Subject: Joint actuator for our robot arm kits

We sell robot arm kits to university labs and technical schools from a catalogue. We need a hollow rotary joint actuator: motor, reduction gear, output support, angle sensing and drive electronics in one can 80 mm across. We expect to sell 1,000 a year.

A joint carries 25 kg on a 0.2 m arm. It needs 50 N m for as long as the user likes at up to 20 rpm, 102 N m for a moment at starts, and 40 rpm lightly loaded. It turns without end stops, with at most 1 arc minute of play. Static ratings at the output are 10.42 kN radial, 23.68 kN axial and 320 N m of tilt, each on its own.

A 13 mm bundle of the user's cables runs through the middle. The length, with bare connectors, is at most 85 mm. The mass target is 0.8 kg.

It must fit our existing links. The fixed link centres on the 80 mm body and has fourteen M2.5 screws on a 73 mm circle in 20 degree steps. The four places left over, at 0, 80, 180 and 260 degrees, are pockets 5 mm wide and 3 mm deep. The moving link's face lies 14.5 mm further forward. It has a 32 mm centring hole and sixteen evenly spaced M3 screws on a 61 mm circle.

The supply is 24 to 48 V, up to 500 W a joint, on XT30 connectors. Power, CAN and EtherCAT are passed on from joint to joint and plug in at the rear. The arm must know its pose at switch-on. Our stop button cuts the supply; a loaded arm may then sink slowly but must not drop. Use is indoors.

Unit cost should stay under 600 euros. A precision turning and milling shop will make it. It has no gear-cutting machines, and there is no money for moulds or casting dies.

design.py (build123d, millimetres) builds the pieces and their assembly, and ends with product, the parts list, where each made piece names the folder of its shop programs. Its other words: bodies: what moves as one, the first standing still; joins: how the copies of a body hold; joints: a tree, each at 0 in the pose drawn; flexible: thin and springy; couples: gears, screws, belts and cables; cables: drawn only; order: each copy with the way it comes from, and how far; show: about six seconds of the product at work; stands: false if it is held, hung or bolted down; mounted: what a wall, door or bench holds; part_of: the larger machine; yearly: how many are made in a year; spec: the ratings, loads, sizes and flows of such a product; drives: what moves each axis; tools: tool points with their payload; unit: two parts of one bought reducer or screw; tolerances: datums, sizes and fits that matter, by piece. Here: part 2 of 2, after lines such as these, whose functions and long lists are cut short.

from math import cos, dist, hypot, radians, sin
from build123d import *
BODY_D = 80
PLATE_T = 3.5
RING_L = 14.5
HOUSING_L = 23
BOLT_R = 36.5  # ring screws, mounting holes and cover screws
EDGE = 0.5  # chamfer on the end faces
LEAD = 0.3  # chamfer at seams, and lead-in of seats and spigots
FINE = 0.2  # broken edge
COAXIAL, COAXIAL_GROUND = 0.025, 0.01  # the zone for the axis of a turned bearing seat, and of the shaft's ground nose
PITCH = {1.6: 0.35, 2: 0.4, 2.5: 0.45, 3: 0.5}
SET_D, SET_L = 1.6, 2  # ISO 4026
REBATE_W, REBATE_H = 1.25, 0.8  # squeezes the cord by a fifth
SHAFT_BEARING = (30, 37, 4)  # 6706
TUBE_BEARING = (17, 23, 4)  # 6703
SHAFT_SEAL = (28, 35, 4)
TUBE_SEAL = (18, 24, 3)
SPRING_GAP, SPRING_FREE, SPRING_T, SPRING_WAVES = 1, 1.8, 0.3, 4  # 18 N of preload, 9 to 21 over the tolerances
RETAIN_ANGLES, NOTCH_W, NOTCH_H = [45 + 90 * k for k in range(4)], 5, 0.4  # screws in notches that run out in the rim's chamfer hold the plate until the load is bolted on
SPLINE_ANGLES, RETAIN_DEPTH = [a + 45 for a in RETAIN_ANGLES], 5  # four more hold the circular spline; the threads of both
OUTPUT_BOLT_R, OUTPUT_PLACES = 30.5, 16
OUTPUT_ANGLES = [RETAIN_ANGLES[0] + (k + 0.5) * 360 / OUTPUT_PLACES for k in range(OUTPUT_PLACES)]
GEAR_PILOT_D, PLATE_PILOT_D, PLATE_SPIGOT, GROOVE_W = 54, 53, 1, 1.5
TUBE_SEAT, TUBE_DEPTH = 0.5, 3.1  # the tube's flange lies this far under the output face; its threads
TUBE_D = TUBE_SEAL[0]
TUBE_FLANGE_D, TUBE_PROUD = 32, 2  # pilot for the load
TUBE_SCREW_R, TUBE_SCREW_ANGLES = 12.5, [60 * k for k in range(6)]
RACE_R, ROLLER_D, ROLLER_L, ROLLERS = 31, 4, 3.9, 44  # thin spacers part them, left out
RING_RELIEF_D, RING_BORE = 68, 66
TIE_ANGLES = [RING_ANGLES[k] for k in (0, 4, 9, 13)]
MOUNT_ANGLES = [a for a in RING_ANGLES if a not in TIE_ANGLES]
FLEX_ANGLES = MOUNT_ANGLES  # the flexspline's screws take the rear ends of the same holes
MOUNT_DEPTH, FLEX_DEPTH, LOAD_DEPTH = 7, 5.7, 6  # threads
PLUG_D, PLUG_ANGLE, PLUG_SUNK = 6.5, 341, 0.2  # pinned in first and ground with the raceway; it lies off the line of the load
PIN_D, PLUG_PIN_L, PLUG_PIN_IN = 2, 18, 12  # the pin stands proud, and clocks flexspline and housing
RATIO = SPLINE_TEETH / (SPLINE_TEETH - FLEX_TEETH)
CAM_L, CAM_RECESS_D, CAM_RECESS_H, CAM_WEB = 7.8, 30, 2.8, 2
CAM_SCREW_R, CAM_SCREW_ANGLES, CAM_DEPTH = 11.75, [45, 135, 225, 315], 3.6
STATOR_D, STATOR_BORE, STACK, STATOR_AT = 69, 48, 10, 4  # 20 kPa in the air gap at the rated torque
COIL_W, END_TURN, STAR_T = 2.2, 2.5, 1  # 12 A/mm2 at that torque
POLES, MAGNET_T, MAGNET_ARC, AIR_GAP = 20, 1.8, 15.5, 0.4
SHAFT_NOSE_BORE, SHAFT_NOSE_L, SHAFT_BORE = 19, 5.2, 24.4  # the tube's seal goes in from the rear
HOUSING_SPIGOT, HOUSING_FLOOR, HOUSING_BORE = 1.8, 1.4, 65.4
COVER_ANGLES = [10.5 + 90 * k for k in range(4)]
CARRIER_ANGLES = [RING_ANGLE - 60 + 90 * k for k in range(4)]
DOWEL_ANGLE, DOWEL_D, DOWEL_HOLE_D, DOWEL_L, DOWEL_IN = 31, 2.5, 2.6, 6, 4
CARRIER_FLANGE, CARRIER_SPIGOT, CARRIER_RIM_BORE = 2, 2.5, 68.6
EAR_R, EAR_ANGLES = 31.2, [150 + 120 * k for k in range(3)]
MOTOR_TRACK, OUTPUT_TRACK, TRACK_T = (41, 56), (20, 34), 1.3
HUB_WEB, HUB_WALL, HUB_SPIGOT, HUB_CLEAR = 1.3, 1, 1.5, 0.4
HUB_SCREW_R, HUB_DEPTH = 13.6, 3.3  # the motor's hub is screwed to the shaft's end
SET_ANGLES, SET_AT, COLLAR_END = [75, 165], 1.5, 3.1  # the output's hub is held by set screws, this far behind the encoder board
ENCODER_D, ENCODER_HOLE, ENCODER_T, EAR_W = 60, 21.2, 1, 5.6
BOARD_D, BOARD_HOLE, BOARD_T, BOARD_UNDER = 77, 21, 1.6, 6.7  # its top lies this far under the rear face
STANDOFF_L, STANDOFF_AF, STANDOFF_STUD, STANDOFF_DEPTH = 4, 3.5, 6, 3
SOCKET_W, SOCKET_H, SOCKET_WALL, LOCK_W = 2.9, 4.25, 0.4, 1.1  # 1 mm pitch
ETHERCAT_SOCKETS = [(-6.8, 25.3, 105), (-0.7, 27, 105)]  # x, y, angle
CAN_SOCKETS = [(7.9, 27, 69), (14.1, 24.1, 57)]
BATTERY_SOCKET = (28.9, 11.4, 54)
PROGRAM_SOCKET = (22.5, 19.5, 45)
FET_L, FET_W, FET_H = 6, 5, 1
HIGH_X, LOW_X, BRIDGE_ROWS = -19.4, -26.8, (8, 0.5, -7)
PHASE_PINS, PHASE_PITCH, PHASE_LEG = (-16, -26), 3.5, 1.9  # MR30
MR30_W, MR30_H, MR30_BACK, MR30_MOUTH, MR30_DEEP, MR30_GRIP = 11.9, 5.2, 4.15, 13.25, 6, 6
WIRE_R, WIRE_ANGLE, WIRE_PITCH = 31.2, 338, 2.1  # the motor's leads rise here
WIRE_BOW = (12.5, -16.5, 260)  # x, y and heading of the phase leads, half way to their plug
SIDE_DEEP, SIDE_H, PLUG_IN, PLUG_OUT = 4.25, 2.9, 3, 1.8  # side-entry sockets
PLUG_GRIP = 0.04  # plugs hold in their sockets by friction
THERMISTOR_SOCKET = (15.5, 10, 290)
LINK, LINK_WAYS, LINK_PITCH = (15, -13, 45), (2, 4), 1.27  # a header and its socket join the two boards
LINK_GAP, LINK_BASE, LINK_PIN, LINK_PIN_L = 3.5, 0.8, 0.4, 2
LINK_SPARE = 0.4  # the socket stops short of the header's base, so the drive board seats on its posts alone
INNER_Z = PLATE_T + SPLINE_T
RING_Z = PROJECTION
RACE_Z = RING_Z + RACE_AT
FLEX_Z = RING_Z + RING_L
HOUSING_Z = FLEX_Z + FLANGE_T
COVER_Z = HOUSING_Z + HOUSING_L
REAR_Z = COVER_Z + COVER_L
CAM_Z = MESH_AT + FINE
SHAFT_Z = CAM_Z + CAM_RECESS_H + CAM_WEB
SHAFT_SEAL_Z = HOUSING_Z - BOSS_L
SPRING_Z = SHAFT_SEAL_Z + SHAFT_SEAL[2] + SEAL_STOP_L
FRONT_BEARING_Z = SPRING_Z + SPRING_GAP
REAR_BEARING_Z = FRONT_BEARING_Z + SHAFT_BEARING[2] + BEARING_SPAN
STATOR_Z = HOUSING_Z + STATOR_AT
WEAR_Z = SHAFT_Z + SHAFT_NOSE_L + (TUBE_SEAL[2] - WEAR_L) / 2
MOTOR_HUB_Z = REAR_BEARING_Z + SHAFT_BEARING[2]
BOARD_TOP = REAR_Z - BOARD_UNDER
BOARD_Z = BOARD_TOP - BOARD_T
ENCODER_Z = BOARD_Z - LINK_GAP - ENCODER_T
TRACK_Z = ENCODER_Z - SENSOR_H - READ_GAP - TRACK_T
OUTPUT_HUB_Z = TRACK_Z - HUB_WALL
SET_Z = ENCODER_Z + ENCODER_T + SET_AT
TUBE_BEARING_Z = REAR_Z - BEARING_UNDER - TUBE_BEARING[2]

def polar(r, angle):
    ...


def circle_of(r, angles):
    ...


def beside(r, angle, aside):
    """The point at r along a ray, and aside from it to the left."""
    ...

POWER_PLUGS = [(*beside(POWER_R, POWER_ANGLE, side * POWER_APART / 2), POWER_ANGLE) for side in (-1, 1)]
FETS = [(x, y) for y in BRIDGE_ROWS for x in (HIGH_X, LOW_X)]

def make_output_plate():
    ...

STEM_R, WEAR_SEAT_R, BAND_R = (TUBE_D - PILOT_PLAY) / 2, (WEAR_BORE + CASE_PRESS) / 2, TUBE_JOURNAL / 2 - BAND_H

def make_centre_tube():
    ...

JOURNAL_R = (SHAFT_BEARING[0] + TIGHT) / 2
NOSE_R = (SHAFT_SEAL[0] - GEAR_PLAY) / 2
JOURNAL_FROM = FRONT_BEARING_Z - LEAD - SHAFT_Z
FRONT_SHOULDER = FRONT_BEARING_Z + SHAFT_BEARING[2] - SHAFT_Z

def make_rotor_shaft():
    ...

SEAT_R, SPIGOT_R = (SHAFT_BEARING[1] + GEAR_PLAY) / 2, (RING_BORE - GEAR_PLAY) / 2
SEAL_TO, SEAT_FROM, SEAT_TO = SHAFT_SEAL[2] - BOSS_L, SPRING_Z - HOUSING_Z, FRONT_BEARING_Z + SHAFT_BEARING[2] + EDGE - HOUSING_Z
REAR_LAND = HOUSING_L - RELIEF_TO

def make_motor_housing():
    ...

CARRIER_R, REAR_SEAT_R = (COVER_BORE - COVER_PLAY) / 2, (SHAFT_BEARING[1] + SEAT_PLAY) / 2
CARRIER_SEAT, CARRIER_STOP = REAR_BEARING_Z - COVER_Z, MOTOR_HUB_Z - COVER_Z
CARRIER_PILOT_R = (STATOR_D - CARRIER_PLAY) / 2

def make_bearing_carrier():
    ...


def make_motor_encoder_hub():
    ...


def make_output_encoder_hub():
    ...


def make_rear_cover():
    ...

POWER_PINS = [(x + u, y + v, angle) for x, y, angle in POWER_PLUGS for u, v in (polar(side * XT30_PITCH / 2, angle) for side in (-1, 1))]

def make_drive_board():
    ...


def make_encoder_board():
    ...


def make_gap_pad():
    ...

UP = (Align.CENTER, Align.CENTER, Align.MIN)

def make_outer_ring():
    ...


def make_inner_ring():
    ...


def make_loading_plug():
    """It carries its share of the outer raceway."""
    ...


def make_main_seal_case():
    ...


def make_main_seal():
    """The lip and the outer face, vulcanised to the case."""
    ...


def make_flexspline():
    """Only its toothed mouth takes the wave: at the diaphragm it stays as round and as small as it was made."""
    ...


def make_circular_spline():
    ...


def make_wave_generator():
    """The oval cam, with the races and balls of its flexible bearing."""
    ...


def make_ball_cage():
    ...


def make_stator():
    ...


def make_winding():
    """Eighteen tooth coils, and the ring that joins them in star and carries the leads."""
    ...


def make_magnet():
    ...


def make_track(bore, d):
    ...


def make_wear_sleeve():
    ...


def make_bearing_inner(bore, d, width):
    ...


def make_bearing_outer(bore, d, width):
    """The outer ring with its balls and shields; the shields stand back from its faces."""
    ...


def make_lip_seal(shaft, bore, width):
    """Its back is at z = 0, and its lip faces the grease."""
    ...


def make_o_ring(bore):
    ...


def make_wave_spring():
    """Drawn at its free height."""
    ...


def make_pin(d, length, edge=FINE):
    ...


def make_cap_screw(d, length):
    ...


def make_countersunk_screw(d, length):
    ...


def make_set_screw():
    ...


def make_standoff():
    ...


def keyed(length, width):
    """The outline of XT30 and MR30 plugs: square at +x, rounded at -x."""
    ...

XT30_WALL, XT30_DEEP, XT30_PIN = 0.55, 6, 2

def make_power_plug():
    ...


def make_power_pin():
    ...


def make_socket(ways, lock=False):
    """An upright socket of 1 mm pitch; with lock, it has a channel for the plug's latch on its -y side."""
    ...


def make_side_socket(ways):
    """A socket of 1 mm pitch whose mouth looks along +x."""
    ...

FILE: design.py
def make_side_plug(ways):
    with BuildPart() as plug:
        with Locations((SIDE_DEEP / 2 + (PLUG_OUT - PLUG_IN) / 2, 0, SIDE_H / 2)):
            Box(PLUG_IN + PLUG_OUT, ways + 1 + PLUG_GRIP, SIDE_H - 2 * SOCKET_WALL)
        with Locations((SIDE_DEEP / 2 + PLUG_OUT - 0.5, 0, SIDE_H / 2)):
            Box(1, ways + 2, SIDE_H - 2 * SOCKET_WALL)
    return plug.part


LINK_BODY = [ways * LINK_PITCH + EDGE for ways in LINK_WAYS]


def make_link_header():
    with BuildPart() as header:
        Box(*LINK_BODY, LINK_BASE, align=UP)
        with GridLocations(LINK_PITCH, LINK_PITCH, *LINK_WAYS):
            Box(LINK_PIN, LINK_PIN, LINK_BASE + LINK_PIN_L, align=UP)
    return header.part


def make_link_socket():
    """Its mouth is at z = 0."""
    with BuildPart() as socket:
        Box(*LINK_BODY, LINK_GAP - LINK_BASE - LINK_SPARE, align=UP)
        with GridLocations(LINK_PITCH, LINK_PITCH, *LINK_WAYS):
            Box(LINK_PIN - PLUG_GRIP, LINK_PIN, LINK_PIN_L + FINE, align=UP, mode=Mode.SUBTRACT)
    return socket.part


def across(x):
    return Plane.YZ.offset(x) * Pos(0, MR30_H / 2)


def make_phase_socket():
    with BuildPart() as socket:
        extrude(across(MR30_BACK) * keyed(MR30_W, MR30_H), MR30_MOUTH - MR30_BACK)
        extrude(across(MR30_MOUTH) * keyed(MR30_W - 2 * XT30_WALL, MR30_H - 2 * XT30_WALL), -MR30_DEEP, mode=Mode.SUBTRACT)
        with GridLocations(0, PHASE_PITCH, 1, 3):
            with Locations((0, 0, -BOARD_T - 0.8)):
                Cylinder(PHASE_LEG / 2 - 0.1, BOARD_T + 0.8 + MR30_H / 2 + 1, align=UP)
            with Locations((MR30_BACK / 2, 0, MR30_H / 2)):
                Box(MR30_BACK, 1.2, 1.2)
    return socket.part


def make_phase_plug():
    with BuildPart() as plug:
        extrude(across(MR30_MOUTH) * keyed(MR30_W - 2 * XT30_WALL + PLUG_GRIP, MR30_H - 2 * XT30_WALL + PLUG_GRIP), FINE - MR30_DEEP)
        extrude(across(MR30_MOUTH) * keyed(MR30_W - FINE, MR30_H - FINE), MR30_GRIP)
    return plug.part


def make_transistor():
    with BuildPart() as transistor:
        Box(FET_L, FET_W, FET_H, align=UP)
    return transistor.part


# ================================================================ assembly
JOINT = Pos(0, REAR_Z, BODY_D / 2) * Rot(90, 0, 0)  # it lies on its side, with the rear face at y = 0
FROM_REAR, FROM_FRONT = [0, -1, 0], [0, 1, 0]


def at(z, x=0, y=0, angle=0, flip=False):
    return JOINT * Pos(x, y, z) * Rot(Z=angle) * Rot(X=180 * flip)


def around(r, angles, z, flip=False):
    return [at(z, *polar(r, a), a + 90, flip) for a in angles]


def point(x, y, z):
    return [x, REAR_Z - z, BODY_D / 2 + y]


def way(x, y, z=0):
    return [x, -z, y]


def copies(name, count):
    return [f"{name}-{k + 1}" for k in range(count)]


def wire(d, colour, *stations):
    return {"d": d, "finish": colour + " plastic", "through": [["housing", point(*place), way(*heading)] for place, heading in stations]}


def motor_lead(d, colour, aside, bend, *run):
    """From the winding straight up through the carrier and the board's cutout, over toward the axis, and on through (place, heading)."""
    start, foot, level = STATOR_Z + STACK + END_TURN + STAR_T, beside(WIRE_R, WIRE_ANGLE, aside), run[-1][0][2]
    return wire(d, colour, ((*foot, start), (0, 0, 1)), ((*foot, level - bend), (0, 0, 1)),
                ((*beside(WIRE_R - bend, WIRE_ANGLE, aside), level), polar(-1, WIRE_ANGLE)), *run)


def phase_lead(k, colour):
    """It lies in an S, whose slack lets the plug be drawn out of its socket."""
    (x, y, heading), level, aside = WIRE_BOW, BOARD_TOP + MR30_H / 2, k * WIRE_PITCH
    u, v = polar(aside, heading - 90)
    return motor_lead(1.6, colour, aside, 5.2, ((x + u, y + v, level), polar(1, heading)),
                      ((PHASE_PINS[0] + MR30_MOUTH + MR30_GRIP, PHASE_PINS[1] + PHASE_PITCH * k, level), (-1, 0)))


def thermistor_lead(k):
    x, y, angle = THERMISTOR_SOCKET
    u, v = beside(SIDE_DEEP / 2 + PLUG_OUT, angle, k / 2)
    return motor_lead(0.7, "white", 2 * WIRE_PITCH + k / 2, 3, ((x + u, y + v, BOARD_TOP + SIDE_H / 2), polar(-1, angle)))


def threads(d, r, angles, start, end):
    return [{"male": False, "d": d, "pitch": PITCH[d], "from": [x, y, start], "to": [x, y, end]} for x, y in circle_of(r, angles)]


if __name__ == "__main__":
    roller, magnet, transistor, power_pin = make_pin(ROLLER_D, ROLLER_L), make_magnet(), make_transistor(), make_power_pin()
    tie_screw, flex_screw, cap_screw, board_screw = make_cap_screw(2.5, 22), make_cap_screw(2.5, 8), make_cap_screw(2, 6), make_cap_screw(2, 4)
    plate_screw, spline_screw, sunk_screw = make_countersunk_screw(2, 12), make_countersunk_screw(2, 8), make_countersunk_screw(2, 5)
    cam_screw, hub_screw, set_screw, standoff = make_cap_screw(2, 5), make_countersunk_screw(1.6, 4), make_set_screw(), make_standoff()
    shaft_inner, shaft_outer = make_bearing_inner(*SHAFT_BEARING), make_bearing_outer(*SHAFT_BEARING)
    flange_o_ring, spline_o_ring = make_o_ring(RING_BORE), make_o_ring(GEAR_PILOT_D)
    power_plug, ethercat_socket, can_socket = make_power_plug(), make_socket(4, lock=True), make_socket(3)
    assembly = Compound(children=[
        at(RING_Z) * make_outer_ring(),  # Outer ring-1
        at(INNER_Z) * make_inner_ring(),  # Inner ring-1
        *[at(RACE_Z, angle=k * 360 / ROLLERS) * Pos(X=RACE_R) * Rot(Y=45 * (-1) ** k) * Pos(Z=-ROLLER_L / 2) * roller for k in range(ROLLERS)],  # Roller
        at(RING_Z) * make_loading_plug(),  # Loading plug-1
        at(FLEX_Z - PLUG_PIN_IN, *polar(BOLT_R, PLUG_ANGLE)) * make_pin(PIN_D, PLUG_PIN_L),  # Plug pin-1
        at(RING_Z + FINE) * make_main_seal(),  # Main seal-1
        at(RING_Z + FINE) * make_main_seal_case(),  # Main seal case-1
        *[at(z - REBATE_H / 2) * flange_o_ring for z in (FLEX_Z, HOUSING_Z)],  # Flange O-ring
        *[at(z) * spline_o_ring for z in (INNER_Z + REBATE_H / 2, PLATE_T - REBATE_H / 2)],  # Spline O-ring
        at(TUBE_SEAT + REBATE_H / 2) * make_o_ring(TUBE_D),  # Tube O-ring-1
        at(FLEX_Z) * make_flexspline(),  # Flexspline-1
        *[place * flex_screw for place in around(BOLT_R, FLEX_ANGLES, HOUSING_Z)],  # Flexspline screw
        at(PLATE_T) * make_circular_spline(),  # Circular spline-1
        *[place * spline_screw for place in around(OUTPUT_BOLT_R, SPLINE_ANGLES, PLATE_T + FINE, True)],  # Spline screw
        at(CAM_Z) * make_wave_generator(),  # Wave generator-1
        at(CAM_Z) * make_ball_cage(),  # Ball cage-1
        *[place * cam_screw for place in around(CAM_SCREW_R, CAM_SCREW_ANGLES, CAM_Z + CAM_RECESS_H, True)],  # Cam screw
        at(0) * make_output_plate(),  # Output plate-1
        *[place * plate_screw for place in around(OUTPUT_BOLT_R, RETAIN_ANGLES, NOTCH_H, True)],  # Plate screw
        at(TUBE_SEAT) * make_centre_tube(),  # Centre tube-1
        at(WEAR_Z) * make_wear_sleeve(),  # Wear sleeve-1
        *[place * sunk_screw for place in around(TUBE_SCREW_R, TUBE_SCREW_ANGLES, -TUBE_PROUD, True)],  # Tube screw
        at(HOUSING_Z) * make_motor_housing(),  # Motor housing-1
        *[place * tie_screw for place in around(BOLT_R, TIE_ANGLES, RING_Z, True)],  # Housing screw
        at(SHAFT_SEAL_Z + SHAFT_SEAL[2], flip=True) * make_lip_seal(*SHAFT_SEAL),  # Shaft seal-1
        at(STATOR_Z) * make_stator(),  # Stator-1
        at(STATOR_Z) * make_winding(),  # Winding-1
        at(SHAFT_Z) * make_rotor_shaft(),  # Rotor shaft-1
        *[at(STATOR_Z, angle=k * 360 / POLES) * magnet for k in range(POLES)],  # Rotor magnet
        at(SHAFT_Z + SHAFT_NOSE_L + TUBE_SEAL[2], flip=True) * make_lip_seal(*TUBE_SEAL),  # Tube seal-1
        at(SPRING_Z + SPRING_GAP / 2) * make_wave_spring(),  # Wave spring-1
        *[at(z) * shaft_inner for z in (FRONT_BEARING_Z, REAR_BEARING_Z)],  # Shaft bearing inner
        *[at(z) * shaft_outer for z in (FRONT_BEARING_Z, REAR_BEARING_Z)],  # Shaft bearing outer
        at(COVER_Z - DOWEL_IN, *polar(BOLT_R, DOWEL_ANGLE)) * make_pin(DOWEL_D, DOWEL_L),  # Carrier dowel-1
        at(COVER_Z) * make_bearing_carrier(),  # Bearing carrier-1
        *[place * cap_screw for place in around(BOLT_R, CARRIER_ANGLES, COVER_Z + CARRIER_FLANGE)],  # Carrier screw
        at(MOTOR_HUB_Z) * make_motor_encoder_hub(),  # Motor encoder hub-1
        at(TRACK_Z) * make_track(*MOTOR_TRACK),  # Motor encoder ring-1
        *[place * hub_screw for place in around(HUB_SCREW_R, CAM_SCREW_ANGLES, MOTOR_HUB_Z + HUB_WEB)],  # Hub screw
        at(OUTPUT_HUB_Z) * make_output_encoder_hub(),  # Output encoder hub-1
        at(TRACK_Z) * make_track(*OUTPUT_TRACK),  # Output encoder ring-1
        *[at(SET_Z, *polar(BAND_R + SET_L, a), a) * Rot(Y=90) * set_screw for a in SET_ANGLES],  # Set screw
        at(ENCODER_Z) * make_encoder_board(),  # Encoder board-1
        *[place * board_screw for place in around(EAR_R, EAR_ANGLES, ENCODER_Z + ENCODER_T)],  # Encoder screw
        at(BOARD_Z) * make_drive_board(),  # Drive board-1
        *[place * standoff for place in around(BOLT_R, COVER_ANGLES, BOARD_TOP)],  # Standoff
        *[at(BOARD_TOP, *place) * transistor for place in FETS],  # Bridge transistor
        at(BOARD_TOP + FET_H, (HIGH_X + LOW_X) / 2, BRIDGE_ROWS[1]) * make_gap_pad(),  # Gap pad-1
        *[at(BOARD_TOP, *place) * power_plug for place in POWER_PLUGS],  # Power plug
        *[at(BOARD_TOP, *place) * power_pin for place in POWER_PINS],  # Power pin
        *[at(BOARD_TOP, *place) * ethercat_socket for place in ETHERCAT_SOCKETS],  # EtherCAT socket
        *[at(BOARD_TOP, *place) * can_socket for place in CAN_SOCKETS],  # CAN socket
        at(BOARD_TOP, *BATTERY_SOCKET) * make_socket(2),  # Battery socket-1
        at(BOARD_TOP, *PROGRAM_SOCKET) * make_socket(3),  # Programming socket-1
        at(BOARD_TOP, *PHASE_PINS) * make_phase_socket(),  # Phase socket-1
        at(BOARD_TOP, *PHASE_PINS) * make_phase_plug(),  # Phase plug-1
        at(BOARD_TOP, *THERMISTOR_SOCKET) * make_side_socket(2),  # Thermistor socket-1
        at(BOARD_TOP, *THERMISTOR_SOCKET) * make_side_plug(2),  # Thermistor plug-1
        at(ENCODER_Z + ENCODER_T + LINK_BASE + LINK_SPARE, *LINK) * make_link_socket(),  # Encoder socket-1
        at(ENCODER_Z + ENCODER_T, *LINK) * make_link_header(),  # Encoder plug-1
        at(TUBE_BEARING_Z) * make_bearing_inner(*TUBE_BEARING),  # Tube bearing inner-1
        at(TUBE_BEARING_Z) * make_bearing_outer(*TUBE_BEARING),  # Tube bearing outer-1
        at(COVER_Z) * make_rear_cover(),  # Rear cover-1
        *[place * sunk_screw for place in around(BOLT_R, COVER_ANGLES, REAR_Z)],  # Cover screw
    ])

GEAR_SET = "strain wave reducer component set, hat type, size 20, 200 and 202 teeth"
MAIN_BEARING = "sealed crossed roller bearing for hat-type strain wave gears, 80 x 14.5, hardened through, preloaded"
STATOR_KIT = "frameless torque motor stator 69 x 10, 18 slots, 48 V 8.4 A, 0.118 N m/A, with NTC 10k thermistor"
POWER_PLUG = "XT30UPB-M power plug 15 A"
FINE_CLASS = "ISO 2768-fH"
BLACK_STEEL = {"finish": "blackened steel"}
NBR = {"material": "rubber NBR", "finish": "black rubber"}
IVORY = {"material": "PA6", "finish": "#e9e2d0 plastic"}
YELLOW = {"material": "PA6", "finish": "#f5a623 plastic"}
STEEL = {"material": "bearing steel 100Cr6", "finish": "steel"}
SUNK_SCREW = {"bought": "ISO10642 M2x5", **BLACK_STEEL}
TRACK = {"material": "stainless steel 430", "finish": "#2b2623 plastic"}
DRIVE_PARTS = [*copies("Bridge transistor", len(FETS)), *copies("EtherCAT socket", 2), *copies("CAN socket", 2),
               "Battery socket-1", "Programming socket-1", "Phase socket-1", "Thermistor socket-1"]
BEARING_PARTS = ["Outer ring-1", "Inner ring-1", *copies("Roller", ROLLERS), "Loading plug-1", "Plug pin-1", "Main seal-1", "Main seal case-1"]
MAGNETS = copies("Rotor magnet", POLES)


def put(names, side, travel):
    return {"put": names if isinstance(names, list) else [names], "from": side, "travel": travel}


product = {
    "name": "Hollow-shaft strain wave joint actuator, 80 mm",
    "yearly": 1000,
    "pieces": {
        "Rear cover": {"folder": "rear_cover", "material": "aluminium 6061-T6", "finish": "satin anodised aluminium"},
        "Motor housing": {"folder": "motor_housing", "material": "aluminium 6061-T6", "finish": "bright aluminium"},
        "Bearing carrier": {"folder": "bearing_carrier", "material": "aluminium 6061-T6", "finish": "anodised aluminium"},
        "Output plate": {"folder": "output_plate", "material": "aluminium 7075-T6", "finish": "satin anodised aluminium"},
        "Centre tube": {"folder": "centre_tube", "material": "aluminium 7075-T6", "finish": "grey anodised aluminium"},
        "Rotor shaft": {"folder": "rotor_shaft", "material": "alloy steel 42CrMo4", "finish": "steel"},
        "Motor encoder hub": {"folder": "motor_encoder_hub", "material": "aluminium 6061-T6", "finish": "aluminium"},
        "Output encoder hub": {"folder": "output_encoder_hub", "material": "aluminium 6061-T6", "finish": "aluminium"},
        "Drive board": {"folder": "drive_board", "material": "FR4", "finish": "black plastic"},
        "Encoder board": {"folder": "encoder_board", "material": "FR4", "finish": "green plastic"},
        "Gap pad": {"folder": "gap_pad", "material": "silicone", "finish": "#8fa9c4 rubber"},
        "Outer ring": {"bought": MAIN_BEARING, "material": STEEL["material"], **BLACK_STEEL, "grams": 167, "threads": [
            *threads(2.5, BOLT_R, MOUNT_ANGLES, 0, MOUNT_DEPTH), *threads(2.5, BOLT_R, FLEX_ANGLES, RING_L, RING_L - FLEX_DEPTH)]},
        "Inner ring": {"bought": MAIN_BEARING, **STEEL, "grams": 105, "threads": [
            *threads(3, OUTPUT_BOLT_R, OUTPUT_ANGLES, 0, LOAD_DEPTH), *threads(2, OUTPUT_BOLT_R, RETAIN_ANGLES + SPLINE_ANGLES, 0, RETAIN_DEPTH)]},
        "Roller": {"bought": MAIN_BEARING, **STEEL, "grams": 0.38},
        "Loading plug": {"bought": MAIN_BEARING, "material": STEEL["material"], **BLACK_STEEL, "grams": 1.4},
        "Plug pin": {"bought": MAIN_BEARING, **STEEL, "grams": 0.4},
        "Main seal": {"bought": MAIN_BEARING, **NBR, "grams": 0.3},
        "Main seal case": {"bought": MAIN_BEARING, "material": "steel DC01", **BLACK_STEEL, "grams": 1.3},
        "Flexspline": {"bought": GEAR_SET, "material": "alloy steel 42CrMo4", "finish": "steel", "grams": 54},
        "Circular spline": {"bought": GEAR_SET, "material": "ductile iron", "finish": "steel", "grams": 52},
        "Wave generator": {"bought": GEAR_SET, **STEEL, "grams": 56},
        "Ball cage": {"bought": GEAR_SET, "material": "PA6-GF30", "finish": "#3a3a36 plastic", "grams": 1},
        "Stator": {"bought": STATOR_KIT, "material": "electrical steel M270-35A", "finish": "dark steel", "grams": 75},
        "Winding": {"bought": STATOR_KIT, "material": "copper", "finish": "copper", "grams": 62},
        "Rotor magnet": {"bought": "neodymium arc magnet N45SH for a 20-pole motor rotor", "material": "neodymium", "finish": "nickel", "grams": 0.82},
        "Shaft bearing inner": {"bought": "ball bearing 6706 ZZ 30 x 37 x 4", **STEEL, "grams": 3},
        "Shaft bearing outer": {"bought": "ball bearing 6706 ZZ 30 x 37 x 4", **STEEL, "grams": 5},
        "Tube bearing inner": {"bought": "ball bearing 6703 2RS 17 x 23 x 4", **STEEL, "grams": 1.5},
        "Tube bearing outer": {"bought": "ball bearing 6703 2RS 17 x 23 x 4", "material": STEEL["material"], "finish": "dark steel", "grams": 2.5},
        "Wave spring": {"bought": "wave washer for a 37 mm bearing, 4 waves, 0.3 thick", "material": "spring steel", "finish": "steel", "flexible": True, "grams": 0.3},
        "Shaft seal": {"bought": "radial lip seal G 28 x 35 x 4 NBR", **NBR, "grams": 2},
        "Tube seal": {"bought": "radial lip seal G 18 x 24 x 3 NBR", **NBR, "grams": 1},
        "Wear sleeve": {"bought": "shaft wear sleeve for 18 mm seals, 8 long, hardened, ground without lead", "material": "stainless steel 420", "finish": "steel", "grams": 1},
        "Flange O-ring": {"bought": "ORING 66x1", **NBR},
        "Spline O-ring": {"bought": "ORING 54x1", **NBR},
        "Tube O-ring": {"bought": "ORING 18x1", **NBR},
        "Motor encoder ring": {"bought": "nonius encoder magnet ring 41 x 56 x 1.3, 64 and 63 pole pairs, rubber ferrite on a steel back", **TRACK, "grams": 7.8},
        "Output encoder ring": {"bought": "nonius encoder magnet ring 20 x 34 x 1.3, 32 and 31 pole pairs, rubber ferrite on a steel back", **TRACK, "grams": 4.1},
        "Housing screw": {"bought": "ISO4762 M2.5x22", **BLACK_STEEL},
        "Flexspline screw": {"bought": "ISO4762 M2.5x8", **BLACK_STEEL},
        "Cam screw": {"bought": "ISO4762 M2x5", **BLACK_STEEL},
        "Encoder screw": {"bought": "ISO4762 M2x4", **BLACK_STEEL},
        "Plate screw": {"bought": "ISO10642 M2x12", **BLACK_STEEL},
        "Spline screw": {"bought": "ISO10642 M2x8", **BLACK_STEEL},
        "Hub screw": {"bought": "countersunk socket screw M1.6 x 4", "material": "bolt steel 23MnB4", **BLACK_STEEL, "grams": 0.07, "threads": [
            {"male": True, "d": 1.6, "pitch": PITCH[1.6], "from": [0, 0, -0.8], "to": [0, 0, -4]}]},
        "Set screw": {"bought": "ISO4026 M1.6x2", **BLACK_STEEL},
        "Tube screw": SUNK_SCREW,
        "Carrier screw": {"bought": "ISO4762 M2x6", **BLACK_STEEL},
        "Cover screw": SUNK_SCREW,
        "Carrier dowel": {"bought": "ISO2338 2.5x6"},
        "Standoff": {"bought": "hexagon standoff M2 x 4 + 6, male and female", "material": "brass C360", "finish": "brass", "grams": 0.4, "threads": [
            {"male": True, "d": 2, "pitch": PITCH[2], "from": [0, 0, 0], "to": [0, 0, -STANDOFF_STUD]},
            {"male": False, "d": 2, "pitch": PITCH[2], "from": [0, 0, STANDOFF_L], "to": [0, 0, STANDOFF_L - STANDOFF_DEPTH]}]},
        "Bridge transistor": {"bought": "MOSFET BSC040N10NS5 100 V 4 mOhm, 0.2 W", "material": "epoxy", "finish": "black plastic", "grams": 0.1},
        "Power plug": {"bought": POWER_PLUG, **YELLOW, "grams": 0.4},
        "Power pin": {"bought": POWER_PLUG, "material": "brass C360", "finish": "gold", "grams": 0.3},
        "EtherCAT socket": {"bought": "socket 1.0 mm, 4 ways, upright, with lock", **IVORY, "grams": 0.1},
        "CAN socket": {"bought": "socket JST BM03B-SRSS, 3 ways", **IVORY, "grams": 0.1},
        "Battery socket": {"bought": "socket JST BM02B-SRSS, 2 ways", **IVORY, "grams": 0.1},
        "Programming socket": {"bought": "socket JST BM03B-SRSS, 3 ways", **IVORY, "grams": 0.1},
        "Phase socket": {"bought": "MR30PW-M board socket, 3 poles, 15 A", **YELLOW, "grams": 1.5},
        "Phase plug": {"bought": "MR30-FB cable plug, 3 poles, 15 A", **YELLOW, "grams": 1.2},
        "Thermistor socket": {"bought": "socket JST SM02B-SRSS, 2 ways", **IVORY, "grams": 0.1},
        "Thermistor plug": {"bought": "plug JST SHR-02V, 2 ways", **IVORY, "grams": 0.1},
        "Encoder socket": {"bought": "low board-to-board socket, 2 x 4 ways, 1.27 mm", "material": "PA6", "finish": "black plastic", "grams": 0.1},
        "Encoder plug": {"bought": "low board-to-board header, 2 x 4 ways, 1.27 mm", "material": "PA6", "finish": "black plastic", "grams": 0.1},
    },
    # The rollers, the balls and the cage go round at about half speed; each is listed with one of its rings
    "bodies": {
        "housing": ["Outer ring-1"],
        "output": ["Inner ring-1", "Circular spline-1", *copies("Spline O-ring", 2), *copies("Spline screw", 4), "Output plate-1", *copies("Plate screw", 4),
                   "Centre tube-1", "Wear sleeve-1", "Tube O-ring-1", *copies("Tube screw", 6), "Output encoder hub-1", "Output encoder ring-1",
                   *copies("Set screw", 2), "Tube bearing inner-1"],
        "rotor": ["Rotor shaft-1", *MAGNETS, "Wave generator-1", "Ball cage-1", *copies("Cam screw", 4), "Tube seal-1",
                  *copies("Shaft bearing inner", 2), "Motor encoder hub-1", "Motor encoder ring-1", *copies("Hub screw", 4)],
    },
    # Every screw goes in with thread locker
    "joins": [
        ["Shaft bearing outer-2", "Bearing carrier-1", "glue"],  # this bearing takes the wave generator's thrust, 100 N either way
        ["Main seal case-1", "Outer ring-1", "press"], ["Wear sleeve-1", "Centre tube-1", "press"],
        ["Shaft seal-1", "Motor housing-1", "press"], ["Stator-1", "Motor housing-1", "glue"], ["Carrier dowel-1", "Motor housing-1", "press"],
        *[[name, "Rotor shaft-1", "glue"] for name in MAGNETS],
        *[[name, "Rotor shaft-1", "press"] for name in ["Tube seal-1", *copies("Shaft bearing inner", 2)]],
        ["Motor encoder ring-1", "Motor encoder hub-1", "glue"], ["Output encoder ring-1", "Output encoder hub-1", "glue"],
        ["Tube bearing outer-1", "Rear cover-1", "glue"],
        *[[name, "Drive board-1", "solder"] for name in [*DRIVE_PARTS, *copies("Power pin", 4), "Encoder socket-1"]],
        ["Encoder plug-1", "Encoder board-1", "solder"],
        ["Phase plug-1", "Phase socket-1", "press"], ["Thermistor plug-1", "Thermistor socket-1", "press"],
        ["Encoder plug-1", "Encoder socket-1", "press"],
        ["Gap pad-1", "Rear cover-1", "glue"],
    ],
    "joints": [
        {"name": "output", "type": "hinge", "on": "housing", "moves": "output", "at": point(0, 0, RACE_Z), "axis": FROM_FRONT},
        {"name": "rotor", "type": "hinge", "on": "housing", "moves": "rotor", "at": point(0, 0, STATOR_Z + STACK / 2), "axis": FROM_FRONT},
    ],
    # The wave generator drives the circular spline through the flexspline, which bends; it is drawn rigid
    "couples": [{"follows": "rotor", "drive": "output", "ratio": RATIO, "between": ["Wave generator-1", "Circular spline-1"], "unit": True}],
    "drives": [{"joint": "output", "by": ["Stator-1", "Rotor magnet-1"], "rated": 50, "peak": 102, "speed": 240, "brake": False}],
    "tools": [{"on": "Output plate-1", "at": point(0, 0, 0), "payload_kg": 25}],
    # Rails:
    #   VBUS  24 to 48 V, 8.4 A continuous, 13 A peak: from the robot, which fuses it and takes the braking energy;
    #         in at one XT30 (15 A) and on at the other.
    #   5V    0.45 A of 1 A: step-down converter on the drive board, for the encoders and the next converter.
    #   3V3   0.4 A of 2 A: step-down converter from 5V, for controller and bus chips.
    #   CELL  3.6 V, under 0.1 mA at rest: outside battery at the two-way socket. It keeps the turn counter counting while VBUS is off.
    # Motor:       six-transistor bridge with three shunts; three leads AWG 18 to the MR30 plug (15 A).
    # Thermistors: analogue inputs of the controller; two wires from the winding's to the two-way plug, and one more under the bridge.
    # Encoders:    two nonius readers on SPI, 18 bits at the motor and 17 at the output, and the motor's turn counter; by the 8-way header.
    # Buses:       CAN and EtherCAT, each in and out, at the sockets in the cover's windows.
    # Stop:        this version has no brake and no stop input; the robot's stop button cuts VBUS. Over 53 V a comparator, and under 20 V the
    #              controller, closes the three low switches: the shorted winding brakes with up to 1.4 N m and takes the energy, and a load sinks slowly.
    # No lead crosses the joint.
    "cables": [*[phase_lead(k, colour) for k, colour in ((-1, "red"), (0, "yellow"), (1, "blue"))], thermistor_lead(-1), thermistor_lead(1)],
    "order": [
        {"put": BEARING_PARTS},
        put("Flange O-ring-1", FROM_REAR, 10),
        put("Flexspline-1", FROM_REAR, 35),
        put(copies("Flexspline screw", len(FLEX_ANGLES)), FROM_REAR, 12),
        put("Flange O-ring-2", FROM_REAR, 8),
        put("Spline O-ring-1", FROM_FRONT, 8),
        put("Circular spline-1", FROM_FRONT, 12),
        put(copies("Spline screw", 4), FROM_FRONT, 12),
        {"group": "rotor", "steps": [
            {"put": ["Rotor shaft-1"]},
            put(MAGNETS, FROM_REAR, 20),
            put("Tube seal-1", FROM_REAR, 40),
            put(["Shaft bearing inner-1", "Shaft bearing outer-1"], FROM_FRONT, 25),
            put(["Shaft bearing inner-2", "Shaft bearing outer-2"], FROM_REAR, 10)]},
        {"group": "motor", "steps": [
            {"put": ["Motor housing-1"]},
            put("Shaft seal-1", FROM_FRONT, 8),
            put(["Stator-1", "Winding-1"], FROM_REAR, 25),
            put("Wave spring-1", FROM_REAR, 32),
            put("@rotor", FROM_REAR, 50),
            put("Carrier dowel-1", FROM_REAR, 8),
            put("Bearing carrier-1", FROM_REAR, 15),
            put(copies("Carrier screw", 4), FROM_REAR, 12)]},
        put("@motor", FROM_REAR, 35),
        put(copies("Housing screw", 4), FROM_FRONT, 36),
        put(["Wave generator-1", "Ball cage-1"], FROM_FRONT, 14),  # into the flexspline's toothed mouth, turned slowly
        put(copies("Cam screw", 4), FROM_FRONT, 14),
        {"group": "plate", "steps": [{"put": ["Output plate-1"]}, put("Spline O-ring-2", FROM_REAR, 6), put("Tube O-ring-1", FROM_FRONT, 6)]},
        put("@plate", FROM_FRONT, 8),
        put(copies("Plate screw", 4), FROM_FRONT, 17),
        {"group": "tube", "steps": [{"put": ["Centre tube-1"]}, put("Wear sleeve-1", FROM_REAR, 58)]},
        put("@tube", FROM_FRONT, 70),
        put(copies("Tube screw", 6), FROM_FRONT, 10),
        put("Motor encoder hub-1", FROM_REAR, 20),
        put(copies("Hub screw", 4), FROM_REAR, 20),
        put("Motor encoder ring-1", FROM_REAR, 20),  # it clings to the steel gauge, which sets its height
        {"group": "output track", "steps": [{"put": ["Output encoder hub-1"]}, put("Output encoder ring-1", FROM_REAR, 14)]},
        put("@output track", FROM_REAR, 20),  # the same gauge sets its ring level with the motor's
        *[put(name, way(*polar(1, a)), 5) for name, a in zip(copies("Set screw", 2), SET_ANGLES)],
        {"group": "encoder", "steps": [{"put": ["Encoder board-1"]}, put("Encoder plug-1", FROM_REAR, 5)]},
        put("@encoder", FROM_REAR, 15),
        put(copies("Encoder screw", 3), FROM_REAR, 16),
        {"group": "drive", "steps": [
            {"put": ["Drive board-1"]},
            put(DRIVE_PARTS, FROM_REAR, 8),
            put("Encoder socket-1", FROM_FRONT, 8),
            put(["Power plug-1", "Power pin-1", "Power pin-2"], FROM_REAR, 10),
            put(["Power plug-2", "Power pin-3", "Power pin-4"], FROM_REAR, 15)]},
        put("@drive", FROM_REAR, 12),
        put(copies("Standoff", 4), FROM_REAR, 20),
        {"put": ["Phase plug-1"], "path": [way(MR30_DEEP + 1, 0), way(0, 0, 15)]},
        {"put": ["Thermistor plug-1"], "path": [way(*polar(PLUG_IN + 0.5, THERMISTOR_SOCKET[2])), way(0, 0, 15)]},
        {"group": "cover", "steps": [
            {"put": ["Rear cover-1"]}, put(["Tube bearing inner-1", "Tube bearing outer-1"], FROM_FRONT, 15), put("Gap pad-1", FROM_FRONT, 15)]},
        put("@cover", FROM_REAR, 22),
        put(copies("Cover screw", 4), FROM_REAR, 12),
    ],
    "show": [{"move": {"output": 180}, "seconds": 2}, {"move": {"output": -90}, "seconds": 2.5}, {"move": {"output": 0}, "seconds": 1.5}],

    # The pilots and seats that centre the cam in the gear, and the lengths that place the motor's ring and the cover
    "tolerances": {
        "Motor housing": {"datums": [[BODY_D / 2 - 2 * LEAD, 0, 0], [SPIGOT_R, 0, -HOUSING_SPIGOT / 2]], "features": [
            {"at": [SPIGOT_R, 0, -HOUSING_SPIGOT / 2], "size": "js6"},
            {"at": [SEAT_R, 0, (SEAT_FROM + SEAT_TO) / 2], "size": "H7", "position": COAXIAL},
            {"at": [STATOR_D / 2, 0, HOUSING_L - REAR_LAND / 2], "size": "H6"}]},
        "Bearing carrier": {"general": FINE_CLASS, "datums": [[BOLT_R, 0, 0], [CARRIER_PILOT_R, 0, -CARRIER_SPIGOT / 2]], "features": [
            {"at": [CARRIER_PILOT_R, 0, -CARRIER_SPIGOT / 2], "size": [0, 0.02]},  # 69 g6
            {"at": [REAR_SEAT_R, 0, (CARRIER_SEAT + CARRIER_STOP) / 2], "size": "H6", "position": COAXIAL}]},
        "Rotor shaft": {"general": FINE_CLASS, "datums": [[NOSE_R - EDGE, 0, 0], [JOURNAL_R, 0, (JOURNAL_FROM + FRONT_SHOULDER) / 2]], "features": [
            {"at": [NOSE_R, 0, CAM_WEB], "size": "js5", "position": COAXIAL_GROUND}]},
        "Motor encoder hub": {"general": FINE_CLASS},
        "Rear cover": {"general": FINE_CLASS},
    },
    "stands": False,
    "mounted": ["Outer ring-1"],
    "part_of": "robot arm",
    "spec": {
        "size": [BODY_D, 75, BODY_D], "grams": 800, "volts": 48, "watts": 500,
        "mates": [["Outer ring-1", "PCD 73"], ["Inner ring-1", "PCD 61"]],
        "loads": [{"joint": "output", "newton_metres": 102},
                  {"on": "Inner ring-1", "newtons": 10420, "way": [0, 0, -1], "at": point(0, 0, RACE_Z)},
                  {"on": "Inner ring-1", "newtons": 23680, "way": FROM_REAR, "at": point(0, 0, INNER_Z)},
                  {"on": "Inner ring-1", "newtons": 3200, "way": [0, 0, -1], "at": point(0, 0, RACE_Z - 100)}],  # 320 N m of tilt
    },
}
